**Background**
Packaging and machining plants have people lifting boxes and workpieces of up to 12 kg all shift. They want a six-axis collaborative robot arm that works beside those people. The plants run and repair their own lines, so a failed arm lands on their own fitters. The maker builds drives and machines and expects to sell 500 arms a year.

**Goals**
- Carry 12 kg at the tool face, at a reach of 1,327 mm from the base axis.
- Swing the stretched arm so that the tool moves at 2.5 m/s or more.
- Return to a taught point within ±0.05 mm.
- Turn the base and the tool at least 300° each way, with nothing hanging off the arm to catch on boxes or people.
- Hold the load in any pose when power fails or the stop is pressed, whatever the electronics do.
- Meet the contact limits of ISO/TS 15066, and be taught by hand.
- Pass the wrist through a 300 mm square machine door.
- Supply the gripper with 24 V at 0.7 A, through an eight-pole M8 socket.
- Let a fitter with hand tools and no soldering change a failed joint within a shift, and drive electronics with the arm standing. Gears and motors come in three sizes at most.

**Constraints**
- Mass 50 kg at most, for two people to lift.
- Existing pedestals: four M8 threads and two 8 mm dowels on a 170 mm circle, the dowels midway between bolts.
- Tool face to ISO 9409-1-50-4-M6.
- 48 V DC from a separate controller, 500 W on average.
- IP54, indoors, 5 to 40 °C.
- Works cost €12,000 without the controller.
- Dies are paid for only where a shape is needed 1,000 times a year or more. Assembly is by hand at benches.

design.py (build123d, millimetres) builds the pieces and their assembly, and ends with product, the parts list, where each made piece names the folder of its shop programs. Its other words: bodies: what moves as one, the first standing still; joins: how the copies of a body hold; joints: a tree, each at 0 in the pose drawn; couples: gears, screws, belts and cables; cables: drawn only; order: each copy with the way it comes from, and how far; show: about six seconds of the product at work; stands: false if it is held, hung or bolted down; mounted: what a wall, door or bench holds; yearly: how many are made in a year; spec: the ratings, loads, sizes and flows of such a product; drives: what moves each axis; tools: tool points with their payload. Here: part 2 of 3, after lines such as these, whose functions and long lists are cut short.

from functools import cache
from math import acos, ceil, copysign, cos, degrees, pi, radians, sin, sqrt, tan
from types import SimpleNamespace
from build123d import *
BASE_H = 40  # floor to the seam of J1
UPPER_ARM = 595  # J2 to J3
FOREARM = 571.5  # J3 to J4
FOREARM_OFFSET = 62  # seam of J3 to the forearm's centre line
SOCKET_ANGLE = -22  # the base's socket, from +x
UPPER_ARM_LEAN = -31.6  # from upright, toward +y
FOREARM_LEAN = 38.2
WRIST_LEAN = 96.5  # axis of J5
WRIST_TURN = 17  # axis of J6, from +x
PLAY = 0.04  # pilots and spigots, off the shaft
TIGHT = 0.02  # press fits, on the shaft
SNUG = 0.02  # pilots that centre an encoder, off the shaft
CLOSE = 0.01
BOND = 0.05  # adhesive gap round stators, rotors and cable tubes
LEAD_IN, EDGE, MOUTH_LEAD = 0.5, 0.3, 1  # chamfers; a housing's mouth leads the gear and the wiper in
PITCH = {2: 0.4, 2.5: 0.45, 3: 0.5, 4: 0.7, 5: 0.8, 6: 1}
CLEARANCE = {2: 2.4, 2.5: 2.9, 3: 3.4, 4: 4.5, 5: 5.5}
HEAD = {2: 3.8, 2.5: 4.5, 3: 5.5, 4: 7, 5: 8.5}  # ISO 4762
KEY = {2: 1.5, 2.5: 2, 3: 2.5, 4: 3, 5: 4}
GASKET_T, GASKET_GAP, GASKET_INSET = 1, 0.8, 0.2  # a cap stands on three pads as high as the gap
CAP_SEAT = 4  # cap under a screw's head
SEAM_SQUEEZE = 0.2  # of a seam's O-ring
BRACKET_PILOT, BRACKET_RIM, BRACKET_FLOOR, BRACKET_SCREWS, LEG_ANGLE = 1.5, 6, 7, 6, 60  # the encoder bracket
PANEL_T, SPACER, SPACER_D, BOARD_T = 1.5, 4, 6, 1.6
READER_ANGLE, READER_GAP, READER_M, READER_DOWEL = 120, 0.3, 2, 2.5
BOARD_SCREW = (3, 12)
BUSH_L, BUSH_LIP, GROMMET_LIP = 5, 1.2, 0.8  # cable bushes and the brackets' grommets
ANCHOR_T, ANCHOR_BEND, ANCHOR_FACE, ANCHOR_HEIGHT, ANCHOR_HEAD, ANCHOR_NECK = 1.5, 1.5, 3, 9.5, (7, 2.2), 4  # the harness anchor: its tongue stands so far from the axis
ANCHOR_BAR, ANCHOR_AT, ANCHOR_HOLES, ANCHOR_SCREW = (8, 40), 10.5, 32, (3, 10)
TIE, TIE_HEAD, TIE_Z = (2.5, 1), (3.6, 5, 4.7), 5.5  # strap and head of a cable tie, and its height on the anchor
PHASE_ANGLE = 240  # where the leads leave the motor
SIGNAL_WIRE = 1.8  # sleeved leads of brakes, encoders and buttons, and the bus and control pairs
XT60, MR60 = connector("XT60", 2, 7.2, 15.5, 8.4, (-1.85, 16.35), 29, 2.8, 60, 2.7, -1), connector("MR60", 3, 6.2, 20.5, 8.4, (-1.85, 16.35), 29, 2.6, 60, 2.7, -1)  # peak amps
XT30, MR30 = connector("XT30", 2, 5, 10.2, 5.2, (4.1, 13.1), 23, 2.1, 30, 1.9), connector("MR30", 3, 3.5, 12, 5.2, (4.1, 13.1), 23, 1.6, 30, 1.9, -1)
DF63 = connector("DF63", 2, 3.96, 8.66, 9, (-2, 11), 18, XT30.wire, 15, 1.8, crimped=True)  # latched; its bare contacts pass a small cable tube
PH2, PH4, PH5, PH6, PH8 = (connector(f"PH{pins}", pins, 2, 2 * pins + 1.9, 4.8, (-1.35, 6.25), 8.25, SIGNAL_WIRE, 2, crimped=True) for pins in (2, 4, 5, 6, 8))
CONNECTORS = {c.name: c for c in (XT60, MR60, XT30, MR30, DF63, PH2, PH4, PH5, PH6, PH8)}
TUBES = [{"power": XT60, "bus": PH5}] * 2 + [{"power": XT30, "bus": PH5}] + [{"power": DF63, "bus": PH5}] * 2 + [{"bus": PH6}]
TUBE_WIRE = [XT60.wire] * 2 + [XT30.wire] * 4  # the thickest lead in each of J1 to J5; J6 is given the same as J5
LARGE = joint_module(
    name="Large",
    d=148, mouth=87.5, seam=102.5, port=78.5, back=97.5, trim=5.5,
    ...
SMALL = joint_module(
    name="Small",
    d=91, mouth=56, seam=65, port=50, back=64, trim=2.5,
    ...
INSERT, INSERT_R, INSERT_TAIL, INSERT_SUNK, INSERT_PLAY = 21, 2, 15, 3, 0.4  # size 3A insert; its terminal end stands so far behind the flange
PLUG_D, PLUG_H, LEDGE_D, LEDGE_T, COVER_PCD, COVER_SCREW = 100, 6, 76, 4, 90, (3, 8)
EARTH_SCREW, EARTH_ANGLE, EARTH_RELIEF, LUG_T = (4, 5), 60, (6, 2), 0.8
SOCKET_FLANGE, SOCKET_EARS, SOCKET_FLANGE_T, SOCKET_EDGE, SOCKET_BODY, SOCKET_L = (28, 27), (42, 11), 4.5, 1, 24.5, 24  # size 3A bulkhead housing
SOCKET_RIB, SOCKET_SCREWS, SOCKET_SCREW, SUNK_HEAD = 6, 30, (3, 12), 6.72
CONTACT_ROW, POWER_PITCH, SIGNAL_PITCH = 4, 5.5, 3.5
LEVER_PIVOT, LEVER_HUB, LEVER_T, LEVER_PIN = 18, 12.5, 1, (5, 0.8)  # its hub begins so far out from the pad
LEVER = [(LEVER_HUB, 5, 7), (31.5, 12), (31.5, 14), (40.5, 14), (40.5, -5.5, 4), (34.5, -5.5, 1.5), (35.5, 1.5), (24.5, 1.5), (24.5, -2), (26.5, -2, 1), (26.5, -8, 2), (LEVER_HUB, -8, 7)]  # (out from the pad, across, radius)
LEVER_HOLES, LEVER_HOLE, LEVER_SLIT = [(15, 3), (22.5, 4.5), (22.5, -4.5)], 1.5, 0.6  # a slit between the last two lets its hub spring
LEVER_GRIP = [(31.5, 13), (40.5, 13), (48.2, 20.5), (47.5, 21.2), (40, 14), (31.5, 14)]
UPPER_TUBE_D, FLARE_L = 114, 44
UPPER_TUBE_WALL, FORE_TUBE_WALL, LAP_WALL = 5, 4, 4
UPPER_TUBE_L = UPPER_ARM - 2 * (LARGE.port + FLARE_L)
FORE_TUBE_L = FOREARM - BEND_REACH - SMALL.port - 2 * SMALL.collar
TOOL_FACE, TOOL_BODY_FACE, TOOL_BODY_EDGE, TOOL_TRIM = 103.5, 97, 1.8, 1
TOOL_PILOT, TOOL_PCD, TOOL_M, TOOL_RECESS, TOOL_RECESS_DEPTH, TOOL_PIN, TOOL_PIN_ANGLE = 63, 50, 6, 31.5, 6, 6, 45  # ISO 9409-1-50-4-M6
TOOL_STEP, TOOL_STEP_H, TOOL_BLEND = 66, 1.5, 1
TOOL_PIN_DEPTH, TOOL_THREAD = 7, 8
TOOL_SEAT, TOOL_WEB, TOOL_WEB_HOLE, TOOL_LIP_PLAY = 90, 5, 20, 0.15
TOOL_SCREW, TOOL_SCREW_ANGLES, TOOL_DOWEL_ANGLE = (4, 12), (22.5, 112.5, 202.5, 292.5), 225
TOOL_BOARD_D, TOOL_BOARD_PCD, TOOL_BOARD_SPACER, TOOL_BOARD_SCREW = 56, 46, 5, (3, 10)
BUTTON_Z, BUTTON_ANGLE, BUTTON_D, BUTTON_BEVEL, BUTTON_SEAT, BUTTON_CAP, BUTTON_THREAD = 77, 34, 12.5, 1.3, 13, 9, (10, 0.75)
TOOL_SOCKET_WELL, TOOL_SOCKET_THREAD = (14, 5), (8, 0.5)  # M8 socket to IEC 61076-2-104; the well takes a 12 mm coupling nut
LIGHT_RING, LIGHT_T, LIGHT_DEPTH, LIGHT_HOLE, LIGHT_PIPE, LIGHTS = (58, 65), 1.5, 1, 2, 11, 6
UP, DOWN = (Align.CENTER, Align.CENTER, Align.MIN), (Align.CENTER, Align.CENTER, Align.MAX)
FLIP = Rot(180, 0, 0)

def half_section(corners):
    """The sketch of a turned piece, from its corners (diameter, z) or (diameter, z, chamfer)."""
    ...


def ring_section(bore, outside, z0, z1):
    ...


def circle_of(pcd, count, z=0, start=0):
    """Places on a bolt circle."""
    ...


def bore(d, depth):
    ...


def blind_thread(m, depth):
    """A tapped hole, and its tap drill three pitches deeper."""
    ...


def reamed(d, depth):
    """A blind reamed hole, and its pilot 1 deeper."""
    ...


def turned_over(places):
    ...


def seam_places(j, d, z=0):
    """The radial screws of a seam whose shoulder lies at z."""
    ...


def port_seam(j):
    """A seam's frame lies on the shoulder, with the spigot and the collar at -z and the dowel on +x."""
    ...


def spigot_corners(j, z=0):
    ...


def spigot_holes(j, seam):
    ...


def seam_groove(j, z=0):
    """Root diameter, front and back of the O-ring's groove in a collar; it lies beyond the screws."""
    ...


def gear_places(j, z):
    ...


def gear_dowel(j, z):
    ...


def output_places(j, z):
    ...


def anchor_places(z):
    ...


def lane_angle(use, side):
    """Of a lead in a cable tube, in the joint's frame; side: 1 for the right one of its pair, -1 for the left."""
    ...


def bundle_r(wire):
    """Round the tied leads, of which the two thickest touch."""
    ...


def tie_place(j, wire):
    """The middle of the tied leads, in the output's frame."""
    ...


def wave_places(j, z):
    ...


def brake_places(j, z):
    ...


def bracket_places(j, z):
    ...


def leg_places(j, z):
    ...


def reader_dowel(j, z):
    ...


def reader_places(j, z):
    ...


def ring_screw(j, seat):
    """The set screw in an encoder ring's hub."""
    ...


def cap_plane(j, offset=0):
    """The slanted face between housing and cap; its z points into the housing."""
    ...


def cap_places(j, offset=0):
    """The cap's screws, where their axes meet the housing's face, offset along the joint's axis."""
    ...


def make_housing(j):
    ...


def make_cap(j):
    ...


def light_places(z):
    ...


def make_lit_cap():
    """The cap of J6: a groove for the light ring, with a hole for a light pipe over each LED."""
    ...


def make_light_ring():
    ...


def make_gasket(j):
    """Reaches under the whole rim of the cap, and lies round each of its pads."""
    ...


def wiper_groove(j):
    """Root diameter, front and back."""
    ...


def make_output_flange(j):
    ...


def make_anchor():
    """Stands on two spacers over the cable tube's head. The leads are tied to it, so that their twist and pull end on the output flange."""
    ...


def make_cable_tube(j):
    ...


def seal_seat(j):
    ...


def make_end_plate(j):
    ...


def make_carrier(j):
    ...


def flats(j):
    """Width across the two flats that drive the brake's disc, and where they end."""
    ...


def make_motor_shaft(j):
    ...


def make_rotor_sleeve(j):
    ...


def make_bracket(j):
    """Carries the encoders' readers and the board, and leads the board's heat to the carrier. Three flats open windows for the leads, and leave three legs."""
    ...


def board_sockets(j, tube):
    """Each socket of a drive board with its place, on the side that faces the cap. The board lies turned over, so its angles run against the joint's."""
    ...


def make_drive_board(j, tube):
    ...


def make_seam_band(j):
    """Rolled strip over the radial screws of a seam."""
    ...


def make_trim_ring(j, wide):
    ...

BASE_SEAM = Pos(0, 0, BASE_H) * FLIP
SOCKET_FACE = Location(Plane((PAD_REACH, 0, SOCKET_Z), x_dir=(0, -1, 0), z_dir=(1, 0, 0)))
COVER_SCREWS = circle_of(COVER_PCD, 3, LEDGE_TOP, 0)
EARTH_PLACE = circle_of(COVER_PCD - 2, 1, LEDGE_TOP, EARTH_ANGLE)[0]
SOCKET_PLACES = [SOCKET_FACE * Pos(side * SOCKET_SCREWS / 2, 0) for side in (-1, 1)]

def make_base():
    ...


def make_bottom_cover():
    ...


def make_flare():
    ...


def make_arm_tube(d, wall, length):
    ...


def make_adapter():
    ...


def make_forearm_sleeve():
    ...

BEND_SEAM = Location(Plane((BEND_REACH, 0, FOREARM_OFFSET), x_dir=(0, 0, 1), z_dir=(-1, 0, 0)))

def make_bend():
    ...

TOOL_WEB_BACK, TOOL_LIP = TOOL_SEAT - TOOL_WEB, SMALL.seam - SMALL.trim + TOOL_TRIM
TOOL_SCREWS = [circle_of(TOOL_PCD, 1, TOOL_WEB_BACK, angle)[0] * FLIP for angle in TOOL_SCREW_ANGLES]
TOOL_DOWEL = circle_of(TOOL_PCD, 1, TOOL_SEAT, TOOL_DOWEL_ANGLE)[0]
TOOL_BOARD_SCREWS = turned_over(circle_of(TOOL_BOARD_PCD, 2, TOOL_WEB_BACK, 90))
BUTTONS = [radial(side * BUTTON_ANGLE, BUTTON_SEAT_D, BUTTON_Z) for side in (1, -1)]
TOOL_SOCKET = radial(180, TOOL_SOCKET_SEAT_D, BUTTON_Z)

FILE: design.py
def tool_body_section():
    j, lip = SMALL, TOOL_LIP
    return half_section([*spigot_corners(j, j.seam), (j.collar_d + TOOL_LIP_PLAY, j.seam), (j.collar_d + TOOL_LIP_PLAY, lip), (j.d, lip), (j.d, TOOL_BODY_FACE, TOOL_BODY_EDGE), (TOOL_STEP, TOOL_BODY_FACE, EDGE),
                         (TOOL_STEP, TOOL_SEAT), (TOOL_WEB_HOLE, TOOL_SEAT, EDGE), (TOOL_WEB_HOLE, TOOL_WEB_BACK, EDGE), (j.spigot_bore, TOOL_WEB_BACK)])


def make_tool_body():
    wall = (SMALL.d - SMALL.spigot_bore) / 2
    with BuildPart() as body:
        revolve(tool_body_section(), Axis.Z)
        spigot_holes(SMALL, Pos(0, 0, SMALL.seam))
        with Locations(TOOL_SCREWS):
            bore(CLEARANCE[TOOL_SCREW[0]], TOOL_WEB)
        with Locations(TOOL_BOARD_SCREWS):
            bore(TOOL_BOARD_SCREW[0], TOOL_WEB)
        with Locations(TOOL_DOWEL):
            bore(SMALL.dowel[0] - TIGHT, TOOL_WEB)
        with Locations(BUTTONS):
            bore(BUTTON_THREAD[0], wall)
            Cylinder(BUTTON_SEAT / 2, 2, align=UP, mode=Mode.SUBTRACT)
        with Locations(TOOL_SOCKET):
            bore(TOOL_SOCKET_THREAD[0], wall)
            Cylinder(TOOL_SOCKET_WELL[0] / 2, TOOL_SOCKET_WELL[1] + 1, align=UP, mode=Mode.SUBTRACT)
    return body.part


def tool_flange_section():
    step, floor = TOOL_BODY_FACE + TOOL_STEP_H, TOOL_FACE - TOOL_RECESS_DEPTH
    section = half_section([(0, TOOL_SEAT), (TOOL_STEP - PLAY, TOOL_SEAT, LEAD_IN), (TOOL_STEP - PLAY, step, EDGE), (TOOL_PILOT - TIGHT, step), (TOOL_PILOT - TIGHT, TOOL_FACE, LEAD_IN),
                            (TOOL_RECESS, TOOL_FACE, LEAD_IN), (TOOL_RECESS, floor), (0, floor)])
    return fillet(section.vertices().sort_by_distance((TOOL_PILOT / 2, 0, step))[0], TOOL_BLEND)


def make_tool_flange():
    section = tool_flange_section()
    with BuildPart() as flange:
        revolve(section, Axis.Z)
        with Locations(circle_of(TOOL_PCD, 4, TOOL_FACE)):
            blind_thread(TOOL_M, TOOL_THREAD)
        with Locations(circle_of(TOOL_PCD, 1, TOOL_FACE, TOOL_PIN_ANGLE)):
            reamed(TOOL_PIN, TOOL_PIN_DEPTH)
        with Locations([place * Pos(0, 0, -TOOL_WEB) for place in TOOL_SCREWS]):
            blind_thread(TOOL_SCREW[0], TOOL_THREAD)
        with Locations(TOOL_DOWEL * FLIP):
            reamed(SMALL.dowel[0] + PLAY, SMALL.dowel[1] / 2 + 0.5)
    return flange.part


def tool_sockets():
    def facing(c, angle, r, turn):
        return c, Rot(0, 0, -angle) * Pos(r, 0, BOARD_T) * Rot(0, 0, turn)

    return {"bus": facing(PH6, 270, 16, 180), "free button": facing(PH2, BUTTON_ANGLE, 17, 0), "point button": facing(PH2, -BUTTON_ANGLE, 17, 0), "tool socket": facing(PH8, 180, 15, 0)}


def make_tool_board():
    with BuildPart() as board:
        with BuildSketch():
            Circle(TOOL_BOARD_D / 2)
            with PolarLocations(TOOL_BOARD_PCD / 2, 2, 90):
                Circle(TOOL_BOARD_SCREW[0] / 2 + 0.1, mode=Mode.SUBTRACT)
        extrude(amount=BOARD_T)
    return board.part


# ================================================================ bought parts, all unless they lie outside
@cache
def make_screw(m, length):
    """ISO 4762."""
    with BuildPart() as screw:
        revolve(half_section([(0, m), (HEAD[m], m, 0.1 * m), (HEAD[m], 0), (m, 0), (m, -length, 0.12 * m), (0, -length)]), Axis.Z)
        with BuildSketch(Plane.XY.offset(m)):
            RegularPolygon(KEY[m] / 2, 6, major_radius=False)
        extrude(amount=-0.55 * m, mode=Mode.SUBTRACT)
    return screw.part


def make_sunk_screw(m, length):
    """ISO 10642."""
    with BuildPart() as screw:
        revolve(half_section([(0, 0), (SUNK_HEAD, 0), (m, (m - SUNK_HEAD) / 2), (m, -length, 0.1 * m), (0, -length)]), Axis.Z)
        with BuildSketch():
            RegularPolygon(m / 3, 6, major_radius=False)
        extrude(amount=-0.4 * m, mode=Mode.SUBTRACT)
    return screw.part


def make_set_screw(m, length):
    """ISO 4026."""
    with BuildPart() as screw:
        revolve(half_section([(0, 0), (m, 0), (m, -length, 0.12 * m), (0, -length)]), Axis.Z)
        with BuildSketch():
            RegularPolygon(m / 4, 6, major_radius=False)
        extrude(amount=-0.39 * length, mode=Mode.SUBTRACT)
    return screw.part


def make_dowel(d, length):
    """ISO 2338."""
    with BuildPart() as pin:
        Cylinder(d / 2, length, align=UP)
        chamfer(pin.edges().filter_by(GeomType.CIRCLE), 0.1 * d)
    return pin.part


def make_o_ring(inside, cord):
    with BuildPart() as ring:
        Torus((inside + cord) / 2, cord / 2)
    return ring.part


def make_seam_ring(j):
    """As it lies, in the middle of its gap."""
    return make_o_ring(j.spigot_shank - SEAM_SQUEEZE * j.seam_ring[1], j.seam_ring[1])


def make_wiper(j):
    """Keeps dust and spray from the gear's lip seal. It springs out against the housing's bore, like a piston ring."""  # its scarf drawn square
    (t, wide), outside = j.wiper, j.gear_bore
    with BuildPart() as ring:
        revolve(ring_section(outside - 2 * t, outside, 0, wide), Axis.Z, 359.8)
    return ring.part


def pitch_d(j):
    return 2.54 * j.gear


def make_circular_spline(j):
    """Its spigot centres it in the output bearing."""  # without its teeth
    inside, pilot, end = 1.002 * pitch_d(j), j.spline_pilot[0] - CLOSE, j.spline_back - j.spline_pilot[1]
    with BuildPart() as ring:
        revolve(half_section([(inside, end), (pilot, end, EDGE), (pilot, j.spline_back), (j.spline_d, j.spline_back, EDGE), (j.spline_d, j.gear_face, LEAD_IN), (inside, j.gear_face)]), Axis.Z)
        with Locations(output_places(j, j.gear_face)):
            bore(CLEARANCE[j.output_screw[0]], j.spline_w)
    return ring.part


def make_flexspline(j):
    """Hat form: toothed rim, thin cup, diaphragm and flange."""  # round and without its teeth
    teeth, t, flange = 0.993 * pitch_d(j), 0.012 * pitch_d(j), j.gear_pcd - 2 * j.gear_screw[0] - 1
    skin, rim, front = j.hat_back + 1, j.gear_face - 0.7, j.spline_back
    with BuildPart() as hat:
        revolve(half_section([(teeth, rim), (teeth, front), (teeth - t, front - t), (teeth - t, skin + 2 * t), (teeth + t, skin + t), (flange, skin + t), (flange, j.bearing_back), (j.gear_d, j.bearing_back),
                              (j.gear_d, j.hat_back, EDGE), (flange, j.hat_back), (flange, skin), (teeth, skin), (teeth - 3 * t, skin + 1.5 * t), (teeth - 3 * t, rim)]), Axis.Z)
        with Locations(gear_places(j, j.bearing_back)):
            bore(CLEARANCE[j.gear_screw[0]], j.hat_t)
    return hat.part


def make_wave_generator(j):
    """The cam with its thin ball bearing."""  # round, where it is an ellipse by a few tenths
    outside, race, ball = 0.955 * pitch_d(j), 0.82 * pitch_d(j), 0.07 * pitch_d(j)
    shaft, front, back = j.front_bearing[0], j.gear_face - 0.7, j.spline_back
    groove, web = (front + back) / 2 - ball / 4, j.nose + j.wave_web
    with BuildPart() as cam:
        revolve(half_section([(outside, back), (outside, front), (race + 0.8 * ball, front), (race + 0.8 * ball, groove), (race - 0.8 * ball, groove), (race - 0.8 * ball, front), (shaft + 1, front), (shaft + 1, web),
                              (j.shaft_bore, web), (j.shaft_bore, j.nose), (j.nose_d, j.nose), (j.nose_d, j.hub_back, EDGE), (shaft + 5, j.hub_back), (shaft + 5, back)]), Axis.Z)
        with Locations(circle_of(race, 23, groove + ball / 4)):
            Sphere(ball / 2)
        with Locations(wave_places(j, web)):
            bore(CLEARANCE[j.wave_screw[0]], j.wave_web)
    return cam.part


def raceway(j):
    """Level of the crossed rollers, and half the diagonal of their square groove."""
    half = j.roller / sqrt(2) + 0.05
    return j.bearing_back + 3 + half, half


def make_output_bearing_outer(j):
    (z, half), pitch, (_, seal, deep), front = raceway(j), j.output_bearing[1], j.output_seal, j.spline_back - 1
    with BuildPart() as ring:
        revolve(half_section([(pitch + 1, j.bearing_back), (j.gear_d, j.bearing_back, EDGE), (j.gear_d, front, LEAD_IN), (seal, front, 0.2), (seal, front - deep), (pitch + 1, front - deep),
                              (pitch + 1, z + half - 0.5), (pitch + 2 * half, z), (pitch + 1, z - half + 0.5)]), Axis.Z)
        with Locations(gear_places(j, j.spline_back)):
            bore(CLEARANCE[j.gear_screw[0]], j.output_bearing_w)
    return ring.part


def output_thread(j):
    return j.output_screw[1] - j.flange_t - j.spline_w + 1.5


def make_output_bearing_inner(j):
    """Hardened and ground, with the seat of the circular spline and the track of the lip seal."""
    (z, half), (inside, pitch), (pilot, high), (track, _, deep) = raceway(j), j.output_bearing, j.spline_pilot, j.output_seal
    seat, step = j.spline_back - high - 0.5, j.spline_back - deep - 1.5
    with BuildPart() as ring:
        revolve(half_section([(pitch - 1, j.bearing_back + 1), (inside, j.bearing_back + 1, LEAD_IN), (inside, seat), (pilot, seat), (pilot, j.spline_back, EDGE), (track, j.spline_back, LEAD_IN), (track, step),
                              (pitch - 1, step), (pitch - 1, z + half - 0.5), (pitch - 2 * half, z), (pitch - 1, z - half + 0.5)]), Axis.Z)
        with Locations(output_places(j, j.spline_back)):
            bore(j.output_screw[0], output_thread(j))
    return ring.part


def make_output_bearing_rollers(j):
    z, pitch = raceway(j)[0], j.output_bearing[1]
    with BuildPart() as rollers:
        revolve(ring_section(pitch - 0.6, pitch + 0.6, z - j.roller / 4, z + j.roller / 4), Axis.Z)  # cage
        with Locations([place * Rot(0, 45 if k % 2 else -45, 0) for k, place in enumerate(circle_of(pitch, 32, z))]):
            Cylinder(j.roller / 2 - 0.03, j.roller - 0.3)
    return rollers.part


def bearing_ring(d, outside, wide, z, pitch, ball):
    with BuildSketch(Plane.XZ) as section:
        with Locations(((d + outside) / 4, z + wide / 2)):
            Rectangle((outside - d) / 2, wide)
        chamfer(section.vertices(), 0.04 * wide)
        with Locations((pitch / 2, z + wide / 2)):
            Circle(ball / 2, mode=Mode.SUBTRACT)
    return section.sketch


def make_bearing_outer(d, outside, wide):
    """With a seal on each side, which keeps its grease in and the brake's dust out."""  # their lips drawn just clear of the inner ring
    pitch, ball = (d + outside) / 2, (outside - d) / 4
    with BuildPart() as ring:
        revolve(bearing_ring(pitch + 0.6 * ball, outside, wide, 0, pitch, 1.04 * ball), Axis.Z)
        for z in (0.05 * wide, 0.85 * wide):
            revolve(ring_section(pitch - 0.6 * ball + 0.2, pitch + ball, z, z + 0.1 * wide), Axis.Z)
    return ring.part


def make_bearing_inner(d, outside, wide):
    """With its balls."""
    pitch, ball = (d + outside) / 2, (outside - d) / 4
    with BuildPart() as ring:
        revolve(bearing_ring(d, pitch - 0.6 * ball, wide, 0, pitch, 0.8 * ball), Axis.Z)
        with Locations(circle_of(pitch, 18, wide / 2, 10)):
            Sphere(ball / 2)
    return ring.part


def make_shim(j):
    with BuildPart() as shim:
        revolve(ring_section(j.shim[0], j.rear_bearing[1] - 0.2, 0, j.shim[1]), Axis.Z)
    return shim.part


def make_lip_seal(d, outside, wide):
    lip = d + 0.7 * wide
    with BuildPart() as seal:
        revolve(half_section([(outside + 0.1, 0, 0.1 * wide), (outside + 0.1, wide), (0.25 * d + 0.75 * outside, wide), (0.25 * d + 0.75 * outside, 0.3 * wide), (lip - 0.1 * wide, 0.3 * wide),
                              (lip, 0.9 * wide), (d + 0.4 * wide, 0.95 * wide), (d - 0.3, 0.72 * wide), (d + 0.4 * wide, 0.3 * wide), (d + 0.45 * wide, 0)]), Axis.Z)
    return seal.part


def make_stator(j):
    with BuildPart() as stack:
        revolve(ring_section(j.stator_bore, j.stator_d, j.stack_back, j.stack_front), Axis.Z)
        with Locations(circle_of(j.stator_bore, j.slots, j.stack_back)):
            Box(2.4, 1.2, j.stack, align=UP, mode=Mode.SUBTRACT)  # slot mouths
    return stack.part


def make_windings(j):
    inside, outside, edge = j.stator_bore + 2.6, j.stator_d - 2 * j.stator_rim, 0.3 * j.winding
    with BuildPart() as windings:
        for z, end in ((j.stack_front, j.stack_front + j.winding), (j.stack_back, j.stack_back - j.winding)):
            revolve(half_section([(inside, z), (outside, z), (outside, end, edge), (inside, end, edge)]), Axis.Z)
            with Locations(circle_of((inside + outside) / 2, j.slots, end)):
                Box(outside - inside, 1, 1.5 * j.winding, mode=Mode.SUBTRACT)  # between the coils
    return windings.part


def make_rotor(j):
    outside = j.stator_bore - 1.2
    with BuildPart() as rotor:
        revolve(ring_section(j.rotor_bore, outside, j.rotor_back, j.rotor_front), Axis.Z)
        with Locations(circle_of(outside, j.poles, j.rotor_back)):
            Box((outside - j.rotor_bore) / 2, 0.5, j.rotor_front - j.rotor_back, align=UP, mode=Mode.SUBTRACT)  # between the magnets
    return rotor.part


def brake_disc(j):
    """Front and back of the friction disc."""
    return j.carrier_back - 0.15 * j.brake_l, j.carrier_back - 0.35 * j.brake_l


def make_brake(j):
    """Pressure plate, three bushes, armature and magnet body; drawn released."""
    (front, back), m = brake_disc(j), j.brake_screw[0]
    armature, inside = back - 0.15 * j.brake_l, j.brake_seat + 4
    with BuildPart() as brake:
        revolve(ring_section(j.brake_pilot, j.brake_d, front + 0.1, j.carrier_back), Axis.Z)
        revolve(half_section([(inside, back - 0.1), (j.brake_d, back - 0.1), (j.brake_d, armature), (j.brake_d - 2, armature), (j.brake_d - 2, armature - 0.3), (j.brake_d, armature - 0.3),
                              (j.brake_d, j.brake_back, LEAD_IN), (inside, j.brake_back, LEAD_IN)]), Axis.Z)
        with Locations(brake_places(j, front + 0.1)):
            Cylinder(HEAD[m] / 2 + 0.5, front - back + 0.2, align=UP)
        with Locations(brake_places(j, j.brake_back)):
            bore(CLEARANCE[m], j.brake_l)
    return brake.part


def make_brake_disc(j):
    front, back = brake_disc(j)
    with BuildPart() as disc:
        with BuildSketch(Plane.XY.offset(back)):
            Circle(j.brake_seat / 2 + PLAY)
            Rectangle(j.brake_d, flats(j)[0] + PLAY, mode=Mode.INTERSECT)
        hub = extrude(amount=front - back, mode=Mode.PRIVATE)
        with Locations((0, 0, back)):
            Cylinder((j.brake_pcd - HEAD[j.brake_screw[0]]) / 2 - 1, front - back, align=UP)
        add(hub, mode=Mode.SUBTRACT)
    return disc.part


def make_encoder_ring(j, seat):
    """Its magnetic track stands on z = 0, under the hub."""
    m, length = j.ring_screw
    with BuildPart() as ring:
        revolve(half_section([(seat, 0, 0.1), (j.encoder_d, 0), (j.encoder_d, j.encoder_t), (seat + 2 * length, j.encoder_t), (seat + 2 * length, j.ring_w, 0.2), (seat, j.ring_w, 0.2)]), Axis.Z)
        with Locations(ring_screw(j, seat)):
            bore(m, length + 0.5)
    return ring.part


def make_reader(j, high):
    """Stands on z = 0, with its sensing face toward the ring; the dowel sets its gap."""
    with BuildPart() as reader:
        with BuildSketch():
            with Locations(reader_dowel(j, 0)):
                RectangleRounded(*j.reader, 1)
                Circle((READER_DOWEL + SNUG) / 2, mode=Mode.SUBTRACT)
            with Locations(reader_places(j, 0)):
                Circle(CLEARANCE[READER_M] / 2, mode=Mode.SUBTRACT)
        extrude(amount=high)
    return reader.part


def make_gap_pad(j):
    with BuildPart() as pad:
        Box(*j.gap_pad)
    return pad.part


def make_spacer(length):
    with BuildPart() as spacer:
        revolve(ring_section(BOARD_SCREW[0] + 0.2, SPACER_D, 0, length), Axis.Z)
    return spacer.part


def make_cable_bush(j):  # without its slit
    inside = j.tube_bore - 1.6
    with BuildPart() as bush:
        revolve(half_section([(inside, BUSH_LIP, 0.6), (j.tube_tail + 1, BUSH_LIP, EDGE), (j.tube_tail + 1, 0), (j.tube_bore + 0.2, 0), (j.tube_bore + 0.2, -BUSH_L, EDGE), (inside, -BUSH_L)]), Axis.Z)
    return bush.part


def make_cable_tie(wire):
    """Drawn tight round the leads and the anchor's neck, and cut off at its head; its origin lies in the middle of the leads."""  # round, where it hugs each lead
    r, (wide, t) = bundle_r(wire), TIE
    corner = Vector(r + ANCHOR_T, ANCHOR_NECK / 2)
    touch = (corner.normalized() * r).rotate(Axis.Z, degrees(acos(r / corner.length)))
    with BuildSketch() as loop:
        Circle(r)
        Polygon((touch.X, -touch.Y), (corner.X, -corner.Y), corner, touch, align=None)
    with BuildPart() as tie:
        with BuildSketch():
            offset(loop.sketch, t)
            add(loop.sketch, mode=Mode.SUBTRACT)
        extrude(amount=wide / 2, both=True)
        with Locations((corner.X + t / 2, 0)):
            Box(*TIE_HEAD, align=(Align.MIN, Align.CENTER, Align.CENTER))
    return tie.part


def make_grommet(j, wire):
    """Grips the leads behind the cable tube, so that their twist ends short of the plugs."""  # without the slits to its holes, and with four holes of two sizes on every joint
    lip, seat, front, back = j.board_hole + 2 * GROMMET_LIP, j.board_hole + 0.1, j.bracket_back + PANEL_T, j.bracket_back
    with BuildPart() as grommet:
        revolve(half_section([(0, front + 1), (lip, front + 1, EDGE), (lip, front), (seat, front), (seat, back), (lip, back), (lip, back - 1, EDGE), (0, back - 1)]), Axis.Z)
        for use, d in (("power", wire), ("bus", SIGNAL_WIRE)):
            with Locations([Rot(0, 0, lane_angle(use, side)) * Pos(j.lane, 0, front + 1) for side in (-1, 1)]):
                bore(d, PANEL_T + 2)
    return grommet.part


def make_light_pipe():
    with BuildPart() as pipe:
        Cylinder((LIGHT_HOLE - BOND) / 2, LIGHT_PIPE, align=DOWN)
    return pipe.part


def make_base_socket():
    """Size 3A bulkhead housing; z points out of the pad."""  # its flat gasket drawn as part of its flange
    with BuildPart() as socket:
        with BuildSketch():
            Rectangle(*SOCKET_FLANGE)
            SlotOverall(*SOCKET_EARS)
        extrude(amount=SOCKET_FLANGE_T)
        fillet(socket.edges().group_by(Axis.Z)[-1], SOCKET_EDGE)
        with BuildSketch():
            RectangleRounded(SOCKET_BODY, SOCKET_BODY, 3)
        extrude(amount=SOCKET_L)
        with Locations([Location((0, side * SOCKET_BODY / 2, LEVER_PIVOT), (-side * 90, 0, 0)) for side in (-1, 1)]):
            Cylinder(LEVER_PIN[0] / 2, LEVER_PIN[1], align=UP)
        with BuildSketch():
            Rectangle(SOCKET_RIB, SOCKET_BODY + 2 * LEVER_PIN[1])
        extrude(amount=LEVER_HUB - 0.2)
        with BuildSketch():
            RectangleRounded(INSERT + INSERT_PLAY, INSERT + INSERT_PLAY, INSERT_R)
        extrude(amount=SOCKET_L, mode=Mode.SUBTRACT)
        with Locations([(side * SOCKET_SCREWS / 2, 0, SOCKET_FLANGE_T) for side in (-1, 1)]):
            CounterSinkHole(CLEARANCE[SOCKET_SCREW[0]] / 2, SUNK_HEAD / 2, SOCKET_FLANGE_T, 90)
            Cylinder(SUNK_HEAD / 2 + 0.1, SOCKET_L, align=UP, mode=Mode.SUBTRACT)  # flutes that let the screws' heads pass
    return socket.part


def make_socket_insert():
    """Size 3A. Earth and two power contacts; five signal contacts for the bus pair, its screen and the control pair."""
    with BuildPart() as insert:
        with BuildSketch(Plane.XY.offset(-INSERT_TAIL)):
            RectangleRounded(INSERT, INSERT, INSERT_R)
        extrude(amount=INSERT_TAIL + SOCKET_L - INSERT_SUNK)
        with Locations((0, 0, SOCKET_L - INSERT_SUNK)):
            with Locations((0, CONTACT_ROW)), GridLocations(POWER_PITCH, 0, 3, 1):
                bore(3, 10)
            with Locations((0, -CONTACT_ROW)), GridLocations(SIGNAL_PITCH, 0, 5, 1):
                bore(1.6, 10)
    return insert.part


def make_socket_lever():
    cheek, holes = SOCKET_BODY / 2 + 0.1, [(across, out) for out, across in LEVER_HOLES]
    with BuildPart() as lever:
        for y in (cheek + LEVER_T, -cheek):
            with BuildSketch(Plane.XZ.offset(-y)) as side:
                Polygon(*[(across, out) for out, across, *_ in LEVER], align=None)
                for out, across, *radius in LEVER:
                    if radius:
                        fillet(side.vertices().sort_by_distance((across, out))[0], radius[0])
                with Locations((0, LEVER_PIVOT)):
                    Circle(LEVER_PIN[0] / 2, mode=Mode.SUBTRACT)
                with Locations(holes):
                    Circle(LEVER_HOLE / 2, mode=Mode.SUBTRACT)
                with Locations((0, holes[1][1])):
                    Rectangle(2 * holes[1][0], LEVER_SLIT, mode=Mode.SUBTRACT)
            extrude(amount=LEVER_T, dir=(0, -1, 0))
        with BuildSketch(Plane.XZ):
            Polygon(*[(across, out) for out, across in LEVER_GRIP], align=None)
        extrude(amount=cheek, both=True)
    return lever.part


def make_earth_lug():
    with BuildPart() as lug:
        with BuildSketch():
            Circle(4.25)
            Rectangle(3.4, 8, align=(Align.CENTER, Align.MAX))
            Circle(2.15, mode=Mode.SUBTRACT)
        extrude(amount=LUG_T)
        with BuildSketch(Plane.XZ.offset(7)):
            with Locations((0, 2.1)):
                Circle(2)
        extrude(amount=7)
    return lug.part


def make_button():
    with BuildPart() as button:
        revolve(half_section([(0, 3), (BUTTON_CAP, 3, LEAD_IN), (BUTTON_CAP, 1.6), (BUTTON_D, 1.6, BUTTON_BEVEL), (BUTTON_D, 0), (BUTTON_THREAD[0], 0), (BUTTON_THREAD[0], -8), (8, -8), (8, -12), (0, -12)]), Axis.Z)
    return button.part


def make_tool_socket():
    top = TOOL_SOCKET_WELL[1]
    with BuildPart() as socket:
        revolve(half_section([(0, top - 1), (6, top - 1), (6, top), (8, top, EDGE), (8, 1.5), (10, 1.5), (10, 0), (TOOL_SOCKET_THREAD[0], 0), (TOOL_SOCKET_THREAD[0], -7), (0, -7)]), Axis.Z)
        with Locations((0, 0, top - 1), *circle_of(3.8, 7, top - 1)):
            bore(0.8, 3)
    return socket.part


def plug_way(c):
    """Where a plug enters its socket, with z pointing out of the mouth; the mouth's width, thickness and depth."""
    back, mouth = c.body
    return Plane.YZ.offset(mouth).shift_origin((mouth, 0, c.high / 2)), c.wide - 1.2, c.high - 1.2, min(7.5, 0.6 * (mouth - back))


def keyed_outline(plane, wide, thick):
    with BuildSketch(plane) as outline:
        Rectangle(wide, thick)
        chamfer(outline.vertices().group_by(Axis.X)[0], thick / 4)
    return outline.sketch


@cache
def make_socket(name):  # without its solder tabs
    c = CONNECTORS[name]
    (plane, wide, thick, deep), (back, mouth) = plug_way(c), c.body
    with BuildPart() as socket:
        with BuildSketch(plane):
            Rectangle(c.wide, c.high)
        extrude(amount=back - mouth)
        extrude(keyed_outline(plane, wide, thick), amount=-deep, mode=Mode.SUBTRACT)
        if c.hole:
            with Locations((0, 0, c.high / 2)), GridLocations(0, c.pitch, 1, c.pins):
                Cylinder(c.hole / 2 - 0.1, c.high / 2 + BOARD_T + 1, align=DOWN)
                Box(abs(back) + c.hole, c.hole, c.hole, align=(Align.MIN, Align.CENTER, Align.CENTER))
    return socket.part


@cache
def make_plug(name):  # its contacts, latch or sleeved solder cups drawn as part of its body
    c = CONNECTORS[name]
    plane, wide, thick, deep = plug_way(c)
    with BuildPart() as plug:
        with BuildSketch(plane):
            Rectangle(c.wide, c.high - 0.4)
        extrude(amount=c.reach - c.body[1])
        extrude(keyed_outline(plane, wide + 2 * TIGHT, thick + 2 * TIGHT), amount=0.2 - deep)
    return plug.part


# ================================================================ the arm in its pose
def leaning(angle):
    return Vector(0, sin(radians(angle)), cos(radians(angle)))


def frame(origin, x, z):
    return Location(Plane(origin, x_dir=x, z_dir=z))


X, Z = Vector(1, 0, 0), Vector(0, 0, 1)
upper, fore, wrist = leaning(UPPER_ARM_LEAN), leaning(FOREARM_LEAN), leaning(WRIST_LEAN)
pointing = X * cos(radians(WRIST_TURN)) + leaning(WRIST_LEAN + 90) * sin(radians(WRIST_TURN))
P1 = Z * (BASE_H + LARGE.seam)
P2 = P1 - X * (LARGE.port + LARGE.seam)
P3 = P2 + upper * UPPER_ARM
P4 = P3 + X * (LARGE.seam + FOREARM_OFFSET) + fore * FOREARM
P5 = P4 - X * (SMALL.seam + SMALL.port)
P6 = P5 + wrist * (SMALL.seam + SMALL.port)
SIZES = [LARGE] * 3 + [SMALL] * 3
HOUSINGS = [frame(P1, -X, -Z), frame(P2, upper, X), frame(P3, -upper, X), frame(P4, -fore, -X), frame(P5, X, wrist), frame(P6, -wrist, pointing)]
PORTS = [at * port_seam(j) for at, j in zip(HOUSINGS, SIZES)]
BASE = Rot(0, 0, SOCKET_ANGLE)
BEND = frame(P3 + X * LARGE.seam, fore, X)
TOOL = HOUSINGS[5]
TOOL_BOARD = TOOL * Pos(0, 0, TOOL_WEB_BACK - TOOL_BOARD_SPACER) * FLIP
# Ten seams: each is a spigot in a collar. The first three of each size belong to the joints' outputs; the last is the forearm's root.
LARGE_SEAMS = [BASE * BASE_SEAM, PORTS[0], BEND, PORTS[1], PORTS[2]]
SMALL_SEAMS = [PORTS[4], PORTS[5], TOOL * Pos(0, 0, SMALL.seam), PORTS[3], BEND * BEND_SEAM]
OUTPUTS = [seam * Pos(0, 0, -j.seam) for seam, j in zip(LARGE_SEAMS[:3] + SMALL_SEAMS[:3], SIZES)]
ANCHORS = [at * Pos(0, 0, j.floor + SPACER) for at, j in zip(OUTPUTS, SIZES)]
TIES = [at * tie_place(j, wire) for at, j, wire in zip(OUTPUTS, SIZES, TUBE_WIRE)]
BOARDS = [at * Pos(0, 0, j.board) * FLIP for at, j in zip(HOUSINGS, SIZES)]
# Every socket on a board: (joint, use, connector, place); 6 stands for the tool board.
SOCKETS = [(k, use, c, BOARDS[k] * place) for k, j in enumerate(SIZES) for use, (c, place) in board_sockets(j, TUBES[k]).items()]
SOCKETS += [(6, use, c, TOOL_BOARD * place) for use, (c, place) in tool_sockets().items()]


def copies(piece, frames, places=(Location(),)):
    return [at * place * piece for at in frames for place in places]


def level(z):
    return [Pos(0, 0, z)]


def plugged(make, c):
    return copies(make(c.name), [place for _, _, kind, place in SOCKETS if kind is c])

def module(j):
    """Each piece of a joint module with its places, in the joint's frame; the band, ring, screws and dowel of a seam in the seam's."""
    rear, groove = j.motor_floor - j.rear_bearing[2], seam_groove(j)
    motor_ring, output_ring = Pos(0, 0, j.tail), Pos(0, 0, j.tube_shoulder) * Rot(0, 180, 0)  # the output ring's screw faces the low side of the housing's rim
    return SimpleNamespace(
        gasket=[cap_plane(j, -(GASKET_GAP + GASKET_T) / 2).location],
        cap_screws=cap_places(j, -CAP_SEAT),
        gear_screws=gear_places(j, j.spline_back - 1),
        gear_dowel=[gear_dowel(j, j.seat - j.dowel[1] / 2)],
        output_screws=output_places(j, j.floor),
        output_seal=turned_over(level(j.spline_back - 1)),
        wiper=level(wiper_groove(j)[2] + 0.05),
        bush=level(j.floor + 2),
        wave_screws=wave_places(j, j.nose + j.wave_web),
        shaft_seal=level(seal_seat(j)),
        tube_seal=level(j.nose - j.tube_seal[2] - 0.3),
        front_bearing=level(j.motor_front),
        rear_bearing=level(rear),
        shim=level(rear - j.shim[1]),
        brake_screws=brake_places(j, j.brake_back),
        motor_ring=[motor_ring],
        output_ring=[output_ring],
        ring_screws=[motor_ring * ring_screw(j, j.tail_d), output_ring * ring_screw(j, j.tube_tail)],
        motor_reader=level(j.reader_split),
        output_reader=level(j.bracket_floor),
        reader_dowel=[reader_dowel(j, j.reader_front - j.reader_screw)],
        reader_screws=reader_places(j, j.reader_front),
        tail_bearing=level(j.tube_end),
        bracket_screws=bracket_places(j, j.bracket_face - BRACKET_RIM),
        gap_pad=circle_of(2 * j.gap_pad_at, 1, j.bracket_back - SPACER / 2, PHASE_ANGLE),
        spacers=leg_places(j, j.bracket_back),
        board_screws=leg_places(j, j.board - BOARD_T),
        band=[Pos(0, 0, 0.05 - j.collar)],
        seam_ring=level((groove[1] + groove[2]) / 2),
        seam_screws=seam_places(j, j.seam_head_d),
        seam_dowel=[Pos(j.dowel_pcd / 2, 0, -j.recess - j.dowel[1] / 2)],
    )


if __name__ == "__main__":
    L, S, l, s = LARGE, SMALL, module(LARGE), module(SMALL)
    big, small, big_out, small_out = HOUSINGS[:3], HOUSINGS[3:], OUTPUTS[:3], OUTPUTS[3:]
    small_trim = make_trim_ring(S, S.trim)
    assembly = Compound(children=[
        BASE * make_base(),  # Base-1
        BASE * make_bottom_cover(),  # Bottom cover-1
        *copies(make_screw(*COVER_SCREW), [BASE], COVER_SCREWS),  # Cover screw
        BASE * SOCKET_FACE * make_base_socket(),  # Base socket-1
        BASE * SOCKET_FACE * make_socket_insert(),  # Socket insert-1
        BASE * SOCKET_FACE * make_socket_lever(),  # Socket lever-1
        *copies(make_sunk_screw(*SOCKET_SCREW), [BASE * place for place in SOCKET_PLACES], level(SOCKET_FLANGE_T)),  # Socket screw
        BASE * EARTH_PLACE * make_earth_lug(),  # Earth lug-1
        BASE * EARTH_PLACE * Pos(0, 0, LUG_T) * make_screw(*EARTH_SCREW),  # Earth screw-1
        *copies(make_flare(), LARGE_SEAMS[3:]),  # Upper arm flare
        PORTS[1] * FLIP * Pos(0, 0, FLARE_L) * make_arm_tube(UPPER_TUBE_D, UPPER_TUBE_WALL, UPPER_TUBE_L),  # Upper arm tube-1
        BEND * make_bend(),  # Forearm bend-1
        SMALL_SEAMS[3] * make_adapter(),  # Forearm adapter-1
        SMALL_SEAMS[4] * make_forearm_sleeve(),  # Forearm sleeve-1
        PORTS[3] * FLIP * Pos(0, 0, S.collar) * make_arm_tube(S.d, FORE_TUBE_WALL, FORE_TUBE_L),  # Forearm tube-1
        *copies(make_housing(L), big),  # Large housing
        *copies(make_gasket(L), big, l.gasket),  # Large cap gasket
        *copies(make_screw(*L.cap_screw), big, l.cap_screws),  # Large cap screw
        *copies(make_output_flange(L), big_out),  # Large output flange
        *copies(make_cable_tube(L), big_out),  # Large cable tube
        *copies(make_cable_bush(L), big_out, l.bush),  # Large cable bush
        *copies(make_wiper(L), big_out, l.wiper),  # Large wiper ring
        *copies(make_screw(*L.output_screw), big_out, l.output_screws),  # Large output screw
        *copies(make_circular_spline(L), big_out),  # Large circular spline
        *copies(make_flexspline(L), big),  # Large flexspline
        *copies(make_wave_generator(L), big),  # Large wave generator
        *copies(make_screw(*L.wave_screw), big, l.wave_screws),  # Large wave generator screw
        *copies(make_output_bearing_outer(L), big),  # Large output bearing outer ring
        *copies(make_output_bearing_rollers(L), big),  # Large output bearing rollers
        *copies(make_output_bearing_inner(L), big_out),  # Large output bearing inner ring
        *copies(make_lip_seal(*L.output_seal), big, l.output_seal),  # Large output seal
        *copies(make_screw(*L.gear_screw), big, l.gear_screws),  # Large gear screw
        *copies(make_dowel(*L.dowel), big, l.gear_dowel),  # Large carrier dowel
        *copies(make_end_plate(L), big),  # Large end plate
        *copies(make_carrier(L), big),  # Large motor carrier
        *copies(make_stator(L), big),  # Large stator
        *copies(make_windings(L), big),  # Large windings
        *copies(make_rotor(L), big),  # Large rotor
        *copies(make_rotor_sleeve(L), big),  # Large rotor sleeve
        *copies(make_motor_shaft(L), big),  # Large motor shaft
        *copies(make_bearing_outer(*L.front_bearing), big, l.front_bearing),  # Large front bearing outer ring
        *copies(make_bearing_inner(*L.front_bearing), big, l.front_bearing),  # Large front bearing inner ring
        *copies(make_bearing_outer(*L.rear_bearing), big, l.rear_bearing),  # Large rear bearing outer ring
        *copies(make_bearing_inner(*L.rear_bearing), big, l.rear_bearing),  # Large rear bearing inner ring
        *copies(make_shim(L), big, l.shim),  # Large bearing shim
        *copies(make_lip_seal(*L.shaft_seal), big, l.shaft_seal),  # Large shaft seal
        *copies(make_lip_seal(*L.tube_seal), big, l.tube_seal),  # Large tube seal
        *copies(make_brake(L), big),  # Large brake
        *copies(make_brake_disc(L), big),  # Large brake disc
        *copies(make_screw(*L.brake_screw), big, l.brake_screws),  # Large brake screw
        *copies(make_encoder_ring(L, L.tail_d), big, l.motor_ring),  # Large motor encoder ring
        *copies(make_encoder_ring(L, L.tube_tail), big, l.output_ring),  # Large output encoder ring
        *copies(make_set_screw(*L.ring_screw), big, l.ring_screws),  # Large ring screw
        *copies(make_reader(L, L.reader_front - L.reader_split), big, l.motor_reader),  # Large motor encoder reader
        *copies(make_reader(L, L.reader_split - L.bracket_floor), big, l.output_reader),  # Large output encoder reader
        *copies(make_dowel(READER_DOWEL, L.reader_screw), big, l.reader_dowel),  # Large reader dowel
        *copies(make_screw(READER_M, L.reader_screw), big, l.reader_screws),  # Large reader screw
        *copies(make_bracket(L), big),  # Large encoder bracket
        *copies(make_screw(*L.bracket_screw), big, l.bracket_screws),  # Large bracket screw
        *copies(make_bearing_outer(*L.tail_bearing), big, l.tail_bearing),  # Large tail bearing outer ring
        *copies(make_bearing_inner(*L.tail_bearing), big_out, l.tail_bearing),  # Large tail bearing inner ring
        *copies(make_gap_pad(L), big, l.gap_pad),  # Gap pad
        *copies(make_spacer(SPACER), big, l.spacers),  # Large board spacer
        *copies(make_screw(*BOARD_SCREW), big, l.board_screws),  # Large board screw
        *copies(make_grommet(L, TUBE_WIRE[0]), big[:2]),  # Large grommet
        big[2] * make_grommet(L, TUBE_WIRE[2]),  # Elbow grommet-1
        *copies(make_seam_band(L), LARGE_SEAMS, l.band),  # Large seam band
        *copies(make_seam_ring(L), LARGE_SEAMS, l.seam_ring),  # Large seam O-ring
        *copies(make_screw(*L.seam_screw), LARGE_SEAMS, l.seam_screws),  # Large seam screw
        *copies(make_dowel(*L.dowel), LARGE_SEAMS, l.seam_dowel),  # Large seam dowel
        *copies(make_housing(S), small),  # Small housing
        *copies(make_gasket(S), small, s.gasket),  # Small cap gasket
        *copies(make_screw(*S.cap_screw), small, s.cap_screws),  # Small cap screw
        *copies(make_output_flange(S), small_out),  # Small output flange
        *copies(make_cable_tube(S), small_out),  # Small cable tube
        *copies(make_cable_bush(S), small_out, s.bush),  # Small cable bush
        *copies(make_wiper(S), small_out, s.wiper),  # Small wiper ring
        *copies(make_screw(*S.output_screw), small_out, s.output_screws),  # Small output screw
        *copies(make_circular_spline(S), small_out),  # Small circular spline
        *copies(make_flexspline(S), small),  # Small flexspline
        *copies(make_wave_generator(S), small),  # Small wave generator
        *copies(make_screw(*S.wave_screw), small, s.wave_screws),  # Small wave generator screw
        *copies(make_output_bearing_outer(S), small),  # Small output bearing outer ring
        *copies(make_output_bearing_rollers(S), small),  # Small output bearing rollers
        *copies(make_output_bearing_inner(S), small_out),  # Small output bearing inner ring
        *copies(make_lip_seal(*S.output_seal), small, s.output_seal),  # Small output seal
        *copies(make_screw(*S.gear_screw), small, s.gear_screws),  # Small gear screw
        *copies(make_dowel(*S.dowel), small, s.gear_dowel),  # Small carrier dowel
        *copies(make_end_plate(S), small),  # Small end plate
        *copies(make_carrier(S), small),  # Small motor carrier
        *copies(make_stator(S), small),  # Small stator
        *copies(make_windings(S), small),  # Small windings
        *copies(make_rotor(S), small),  # Small rotor
        *copies(make_rotor_sleeve(S), small),  # Small rotor sleeve
        *copies(make_motor_shaft(S), small),  # Small motor shaft
        *copies(make_bearing_outer(*S.front_bearing), small, s.front_bearing),  # Small front bearing outer ring
        *copies(make_bearing_inner(*S.front_bearing), small, s.front_bearing),  # Small front bearing inner ring
        *copies(make_bearing_outer(*S.rear_bearing), small, s.rear_bearing),  # Small rear bearing outer ring
        *copies(make_bearing_inner(*S.rear_bearing), small, s.rear_bearing),  # Small rear bearing inner ring
        *copies(make_shim(S), small, s.shim),  # Small bearing shim
        *copies(make_lip_seal(*S.shaft_seal), small, s.shaft_seal),  # Small shaft seal
        *copies(make_lip_seal(*S.tube_seal), small, s.tube_seal),  # Small tube seal
        *copies(make_brake(S), small),  # Small brake
        *copies(make_brake_disc(S), small),  # Small brake disc
        *copies(make_screw(*S.brake_screw), small, s.brake_screws),  # Small brake screw
        *copies(make_encoder_ring(S, S.tail_d), small, s.motor_ring),  # Small motor encoder ring
        *copies(make_encoder_ring(S, S.tube_tail), small, s.output_ring),  # Small output encoder ring
        *copies(make_set_screw(*S.ring_screw), small, s.ring_screws),  # Small ring screw
        *copies(make_reader(S, S.reader_front - S.reader_split), small, s.motor_reader),  # Small motor encoder reader
        *copies(make_reader(S, S.reader_split - S.bracket_floor), small, s.output_reader),  # Small output encoder reader
        *copies(make_dowel(READER_DOWEL, S.reader_screw), small, s.reader_dowel),  # Small reader dowel
        *copies(make_screw(READER_M, S.reader_screw), small, s.reader_screws),  # Small reader screw
        *copies(make_bracket(S), small),  # Small encoder bracket
        *copies(make_screw(*S.bracket_screw), small, s.bracket_screws),  # Small bracket screw
        *copies(make_bearing_outer(*S.tail_bearing), small, s.tail_bearing),  # Small tail bearing outer ring
        *copies(make_bearing_inner(*S.tail_bearing), small_out, s.tail_bearing),  # Small tail bearing inner ring
        *copies(make_gap_pad(S), small, s.gap_pad),  # Small gap pad
        *copies(make_spacer(SPACER), small, s.spacers),  # Small board spacer
        *copies(make_screw(*BOARD_SCREW), small, s.board_screws),  # Small board screw
        *copies(make_grommet(S, TUBE_WIRE[3]), small),  # Small grommet
        *copies(make_seam_band(S), SMALL_SEAMS, s.band),  # Small seam band
        *copies(make_seam_ring(S), SMALL_SEAMS[:4], s.seam_ring),  # Small seam O-ring
        *copies(make_screw(*S.seam_screw), SMALL_SEAMS, s.seam_screws),  # Small seam screw
        *copies(make_dowel(*S.dowel), SMALL_SEAMS[:4], s.seam_dowel),  # Small seam dowel
        *copies(make_spacer(SPACER), ANCHORS, anchor_places(-SPACER)),  # Anchor spacer
        *copies(make_anchor(), ANCHORS),  # Harness anchor
        *copies(make_screw(*ANCHOR_SCREW), ANCHORS, anchor_places(ANCHOR_T)),  # Anchor screw
        *copies(make_cable_tie(TUBE_WIRE[0]), TIES[:2]),  # Large cable tie
        *copies(make_cable_tie(TUBE_WIRE[2]), TIES[2:]),  # Small cable tie
        *copies(make_drive_board(L, TUBES[0]), BOARDS[:2]),  # Large drive board
        BOARDS[2] * make_drive_board(L, TUBES[2]),  # Elbow drive board-1
        *copies(make_drive_board(S, TUBES[3]), BOARDS[3:5]),  # Small drive board
        BOARDS[5] * make_drive_board(S, TUBES[5]),  # Lit drive board-1
        *copies(make_cap(L), big),  # Large cap
        *copies(make_cap(S), small[:2]),  # Small cap
        TOOL * make_lit_cap(),  # Lit cap-1
        TOOL * Pos(0, 0, LIGHT_DEPTH - S.back) * FLIP * make_light_ring(),  # Light ring-1
        *copies(make_light_pipe(), [TOOL], light_places(LIGHT_DEPTH - S.back)),  # Light pipe
        *copies(make_trim_ring(L, L.trim), LARGE_SEAMS),  # Large trim ring
        *copies(small_trim, [SMALL_SEAMS[k] for k in (0, 1, 3)]),  # Small trim ring
        SMALL_SEAMS[4] * small_trim,  # Satin trim ring-1
        SMALL_SEAMS[2] * Pos(0, 0, TOOL_TRIM - S.trim) * make_trim_ring(S, TOOL_TRIM),  # Tool trim ring-1
        TOOL * make_tool_body(),  # Tool body-1
        TOOL * make_tool_flange(),  # Tool flange-1
        *copies(make_screw(*TOOL_SCREW), [TOOL], TOOL_SCREWS),  # Tool flange screw
        TOOL * TOOL_DOWEL * Pos(0, 0, -S.dowel[1] / 2) * make_dowel(*S.dowel),  # Tool dowel-1
        *copies(make_button(), [TOOL], BUTTONS),  # Button
        TOOL * TOOL_SOCKET * make_tool_socket(),  # Tool socket-1
        *copies(make_spacer(TOOL_BOARD_SPACER), [TOOL], TOOL_BOARD_SCREWS),  # Tool board spacer
        TOOL_BOARD * make_tool_board(),  # Tool board-1
        *copies(make_screw(*TOOL_BOARD_SCREW), [TOOL * place for place in TOOL_BOARD_SCREWS], level(TOOL_BOARD_SPACER + BOARD_T)),  # Tool board screw
        *plugged(make_socket, XT60),  # XT60 socket
        *plugged(make_plug, XT60),  # XT60 plug
        *plugged(make_socket, MR60),  # MR60 socket
        *plugged(make_plug, MR60),  # MR60 plug
        *plugged(make_socket, XT30),  # XT30 socket
        *plugged(make_plug, XT30),  # XT30 plug
        *plugged(make_socket, MR30),  # MR30 socket
        *plugged(make_plug, MR30),  # MR30 plug
        *plugged(make_socket, DF63),  # DF63 socket
        *plugged(make_plug, DF63),  # DF63 plug
        *plugged(make_socket, PH2),  # PH2 socket
        *plugged(make_plug, PH2),  # PH2 plug
        *plugged(make_socket, PH4),  # PH4 socket
        *plugged(make_plug, PH4),  # PH4 plug
        *plugged(make_socket, PH5),  # PH5 socket
        *plugged(make_plug, PH5),  # PH5 plug
        *plugged(make_socket, PH6),  # PH6 socket
        *plugged(make_plug, PH6),  # PH6 plug
        *plugged(make_socket, PH8),  # PH8 socket
        *plugged(make_plug, PH8),  # PH8 plug
    ])


# ================================================================ pieces
GREEN, SILVER, SATIN = "#55b84b paint", "aluminium", "aluminium"


def made(name, material, finish, **more):
    return {name: {"folder": name.lower().replace(" ", "_"), "material": material, "finish": finish, **more}}


def bought(name, unit, material, finish, grams, **more):
    return {name: {"bought": unit, "material": material, "finish": finish, "grams": grams, **more}}


def screws(prefix, sizes):
    return {f"{prefix}{name}": {"bought": f"ISO4762 M{m}x{length}"} for name, (m, length) in sizes.items()}


def thread(male, m, place, start, end, pitch=None):
    return {"male": male, "d": m, "pitch": pitch or PITCH[m], "from": point(place, 0, 0, start), "to": point(place, 0, 0, end)}


def point(place, x=0, y=0, z=0):
    return [round(v, 3) for v in (place * Pos(x, y, z)).position]


def way(place, x=0, y=0, z=1):
    return [round(v, 6) for v in ((place * Pos(x, y, z)).position - place.position).normalized()]


def sized(sizes):
    return " x ".join(str(v) for v in sizes)


def grommet(j, wire):
    return f"split rubber grommet for a {j.board_hole} mm hole, 2 leads of {wire} and 2 of {SIGNAL_WIRE}"


def module_pieces(j):
    n, large = j.name + " ", j is LARGE
    gear = f"strain wave reducer, high-torque hat set {j.gear}, {j.ratio - 1} to 1, {j.rated} N m rated, {j.peak} N m peak"
    rollers = f"crossed roller bearing {j.output_bearing[0]} x {j.gear_d} x {j.output_bearing_w}, bolted, preloaded"
    motor = f"frameless torque motor {j.stator_d} x {j.stack}, bore {j.rotor_bore}, 48 V, {j.motor_torque} N m at {j.motor_rpm} rpm"
    brake = f"spring-applied brake {j.brake_torque} N m, 48 V, {10 if large else 5} W, hollow, {j.brake_d} x {j.brake_l}"
    front, rear = (f"thin section ball bearing {sized(b)}, sealed on both sides (2RS), greased for life" for b in (j.front_bearing, j.rear_bearing))
    tail = f"thin section ball bearing {sized(j.tail_bearing)}, shielded"
    motor_encoder, output_encoder = (f"magnetic encoder ring and reader {j.encoder_d}, set screw hub, bore {d}, absolute {bits} bit, 5 V" for d, bits in ((j.tail_d, 17), (j.tube_tail, 19)))
    pieces = {
        **made(n + "housing", "aluminium A356", GREEN), **made(n + "cap", "aluminium A380", SILVER), **made(n + "cap gasket", "rubber NBR", "grey rubber"),
        **made(n + "output flange", "aluminium 6061-T6", SATIN), **made(n + "cable tube", "steel C45", "blackened steel"), **made(n + "end plate", "aluminium 6061-T6", "aluminium"),
        **made(n + "motor carrier", "aluminium 6061-T6", "aluminium"), **made(n + "motor shaft", "alloy steel 42CrMo4", "steel"), **made(n + "rotor sleeve", "aluminium 6061-T6", "aluminium"),
        **made(n + "encoder bracket", "aluminium 6061-T6", "aluminium"), **made(n + "drive board", "FR4", "green"), **made(n + "trim ring", "aluminium 6061-T6", "chrome"),
        **made(n + "seam band", "stainless spring steel 301", "satin steel", flexible=True),
        **screws(n, {"cap screw": j.cap_screw, "output screw": j.output_screw, "wave generator screw": j.wave_screw, "gear screw": j.gear_screw, "brake screw": j.brake_screw,
                     "reader screw": (READER_M, j.reader_screw), "bracket screw": j.bracket_screw, "board screw": BOARD_SCREW, "seam screw": j.seam_screw}),
        **{n + name: {"bought": f"ISO2338 {d}x{length}"} for name, (d, length) in (("carrier dowel", j.dowel), ("seam dowel", j.dowel), ("reader dowel", (READER_DOWEL, j.reader_screw)))},
        n + "ring screw": {"bought": f"ISO4026 M{j.ring_screw[0]}x{j.ring_screw[1]}"},
        n + "seam O-ring": {"bought": f"ORING {j.seam_ring[0]}x{j.seam_ring[1]}", "material": "rubber NBR"},
    }
    inner_threads = [thread(False, j.output_screw[0], place, 0, -output_thread(j)) for place in output_places(j, j.spline_back)]
    motor_hub, output_hub = ([thread(False, j.ring_screw[0], ring_screw(j, seat), 0, -j.ring_screw[1])] for seat in (j.tail_d, j.tube_tail))
    for name, unit, material, finish, grams, more in [  # grams: large, small
        ("circular spline", gear, "ductile iron", "grey steel", (455, 67), {}),
        ("flexspline", gear, "alloy steel", "bright steel", (230, 50), {}),
        ("wave generator", gear, "bearing steel", "bright steel", (300, 42), {}),
        ("output bearing outer ring", rollers, "bearing steel", "blackened steel", (920, 195), {}),
        ("output bearing rollers", rollers, "bearing steel", "bright steel", (66, 12), {}),
        ("output bearing inner ring", rollers, "bearing steel", "ground steel", (655, 143), {"threads": inner_threads}),
        ("stator", motor, "laminated silicon steel", "steel", (740, 98), {}),
        ("windings", motor, "copper, potted", "copper", (160, 36), {}),
        ("rotor", motor, "steel ring with neodymium magnets", "nickel", (317, 52), {}),
        ("front bearing outer ring", front, "bearing steel", "ground steel", (19, 3.4), {}),
        ("front bearing inner ring", front, "bearing steel", "ground steel", (20, 3.6), {}),
        ("rear bearing outer ring", rear, "bearing steel", "ground steel", (15, 2.9), {}),
        ("rear bearing inner ring", rear, "bearing steel", "ground steel", (17, 3), {}),
        ("tail bearing outer ring", tail, "bearing steel", "ground steel", (3.4, 1.5), {}),
        ("tail bearing inner ring", tail, "bearing steel", "ground steel", (3.6, 1.6), {}),
        ("bearing shim", f"shim ring for a {j.rear_bearing[1]} mm bearing seat, {j.shim[1]} thick, in steps of 0.025", "spring steel", "bright steel", (2.3, 0.5), {}),
        ("output seal", f"rotary shaft seal {sized(j.output_seal)}, nbr, low friction", "rubber NBR", "black rubber", (14, 4), {}),
        ("wiper ring", f"scarf-cut ptfe wiper strip {sized(j.wiper)} for a {j.gear_d} mm bore", "PTFE", "white plastic", (4.3, 1.3), {"flexible": True}),
        ("shaft seal", f"rotary shaft seal {sized(j.shaft_seal)}, nbr", "rubber NBR", "black rubber", (5, 2), {}),
        ("tube seal", f"rotary shaft seal {sized(j.tube_seal)}, nbr", "rubber NBR", "black rubber", (2, 0.5), {}),
        ("brake", brake, "steel, with a copper coil", "zinc steel", (410, 82), {}),
        ("brake disc", brake, "friction lining on steel", "dark grey plastic", (30, 5), {}),
        ("motor encoder ring", motor_encoder, "steel with a magnetic rim", "blackened steel", (45, 12), {"threads": motor_hub}),
        ("motor encoder reader", motor_encoder, "potted board", "blue plastic", (2, 1), {}),
        ("output encoder ring", output_encoder, "steel with a magnetic rim", "blackened steel", (55, 14), {"threads": output_hub}),
        ("output encoder reader", output_encoder, "potted board", "blue plastic", (3, 1.5), {}),
        ("board spacer", f"round spacer M3 x {SPACER}, bore 3.2, outside {SPACER_D}, brass", "brass", "brass", (0.7, 0.7), {}),
        ("grommet", grommet(j, j.power.wire), "rubber NBR", "black rubber", (1.4, 0.6), {}),
        ("cable bush", f"slit rubber cable bush for a {j.tube_bore} mm bore", "rubber NBR", "black rubber", (0.6, 0.2), {}),
    ]:
        pieces |= bought(n + name, unit, material, finish, grams[not large], **more)
    return pieces


BASE_CONNECTOR = "rectangular connector size 3A, bulkhead housing with gasket and 21 x 21 crimp insert, 60 V 40 A, 2 power contacts, earth and 5 signal contacts"
CABLE_TIE = f"cable tie {TIE[0]} x 100, nylon, 80 N"
pieces = {
    **made("Base", "aluminium A356", "#98999b paint"), **made("Bottom cover", "aluminium 6061-T6", "#98999b paint"),
    **made("Upper arm flare", "aluminium 6061-T6", SATIN), **made("Upper arm tube", "aluminium 6061-T6", SATIN), **made("Forearm bend", "aluminium A356", SILVER),
    **made("Forearm adapter", "aluminium 6061-T6", SATIN), **made("Forearm sleeve", "aluminium 6061-T6", SATIN), **made("Forearm tube", "aluminium 6061-T6", SATIN), **module_pieces(LARGE), **module_pieces(SMALL),
    **made("Elbow drive board", "FR4", "green"), **made("Lit drive board", "FR4", "green"), **made("Lit cap", "aluminium A380", SILVER), **made("Light ring", "acrylic", "white plastic"), **made("Tool trim ring", "aluminium 6061-T6", "chrome"),
    **made("Satin trim ring", "aluminium 6061-T6", SATIN, folder="small_trim_ring"),
    **made("Tool body", "aluminium 6061-T6", SATIN), **made("Tool flange", "aluminium 6061-T6", SATIN), **made("Tool board", "FR4", "green"),
    **screws("", {"Cover screw": COVER_SCREW, "Earth screw": EARTH_SCREW, "Tool flange screw": TOOL_SCREW, "Tool board screw": TOOL_BOARD_SCREW, "Anchor screw": ANCHOR_SCREW}),
    **made("Harness anchor", "aluminium 5052-H32", "aluminium"), **bought("Anchor spacer", f"round spacer M3 x {SPACER}, bore 3.2, outside {SPACER_D}, brass", "brass", "brass", 0.7),
    **bought("Large cable tie", CABLE_TIE, "PA6", "black plastic", 0.3, flexible=True), **bought("Small cable tie", CABLE_TIE, "PA6", "black plastic", 0.3, flexible=True),
    **bought("Elbow grommet", grommet(LARGE, TUBE_WIRE[2]), "rubber NBR", "black rubber", 1.4),
    "Socket screw": {"bought": f"ISO10642 M{SOCKET_SCREW[0]}x{SOCKET_SCREW[1]}", "finish": "stainless steel"},
    "Tool dowel": {"bought": f"ISO2338 {SMALL.dowel[0]}x{SMALL.dowel[1]}"},
    **bought("Base socket", BASE_CONNECTOR, "zinc", "nickel", 36), **bought("Socket insert", BASE_CONNECTOR, "PC", "grey plastic", 14), **bought("Socket lever", "snap-on locking lever for a size 3A housing", "spring steel", "nickel", 9),
    **bought("Earth lug", "crimp ring terminal M4, 1.5-2.5 mm2", "copper, tinned", "tin", 0.8),
    **bought("Button", "push button M10, momentary, sealed, 24 V 0.1 A", "stainless steel", "stainless steel", 6, threads=[thread(True, BUTTON_THREAD[0], Location(), 0, -8, BUTTON_THREAD[1])]),
    **bought("Tool socket", "circular connector M8 A, 8 pins, panel, front mount, 30 V, 1.5 A", "brass", "black nickel", 5, threads=[thread(True, TOOL_SOCKET_THREAD[0], Location(), 0, -7, TOOL_SOCKET_THREAD[1])]),
    **bought("Tool board spacer", f"round spacer M3 x {TOOL_BOARD_SPACER}, bore 3.2, outside {SPACER_D}, brass", "brass", "brass", 0.9),
    **bought("Gap pad", f"thermal gap pad {sized(LARGE.gap_pad)}, 5 W/mK, insulating, self-adhesive", "silicone", "grey rubber", 8),
    **bought("Small gap pad", f"thermal gap pad {sized(SMALL.gap_pad)}, 5 W/mK, insulating, self-adhesive", "silicone", "grey rubber", 4),
    **bought("Light pipe", f"light pipe {LIGHT_HOLE} x {LIGHT_PIPE}, round", "acrylic", "clear", 0.1),
}
for c in CONNECTORS.values():
    for half in ("socket", "plug"):
        pieces |= bought(f"{c.name} {half}", f"{c.name} {'right-angle ' * (half == 'socket')}{half}, keyed, {c.pins} pins, {c.amps} A{', for crimp contacts' * c.crimped}", "PA6",
                         "white plastic" if c.crimped else "yellow plastic", round(c.wide * c.high * (c.body[1] - c.body[0]) / 700, 1))

# ================================================================ bodies, joins and order of assembly
LINKS = ["base", "shoulder", "upper arm", "forearm", "wrist 1", "wrist 2", "tool"]
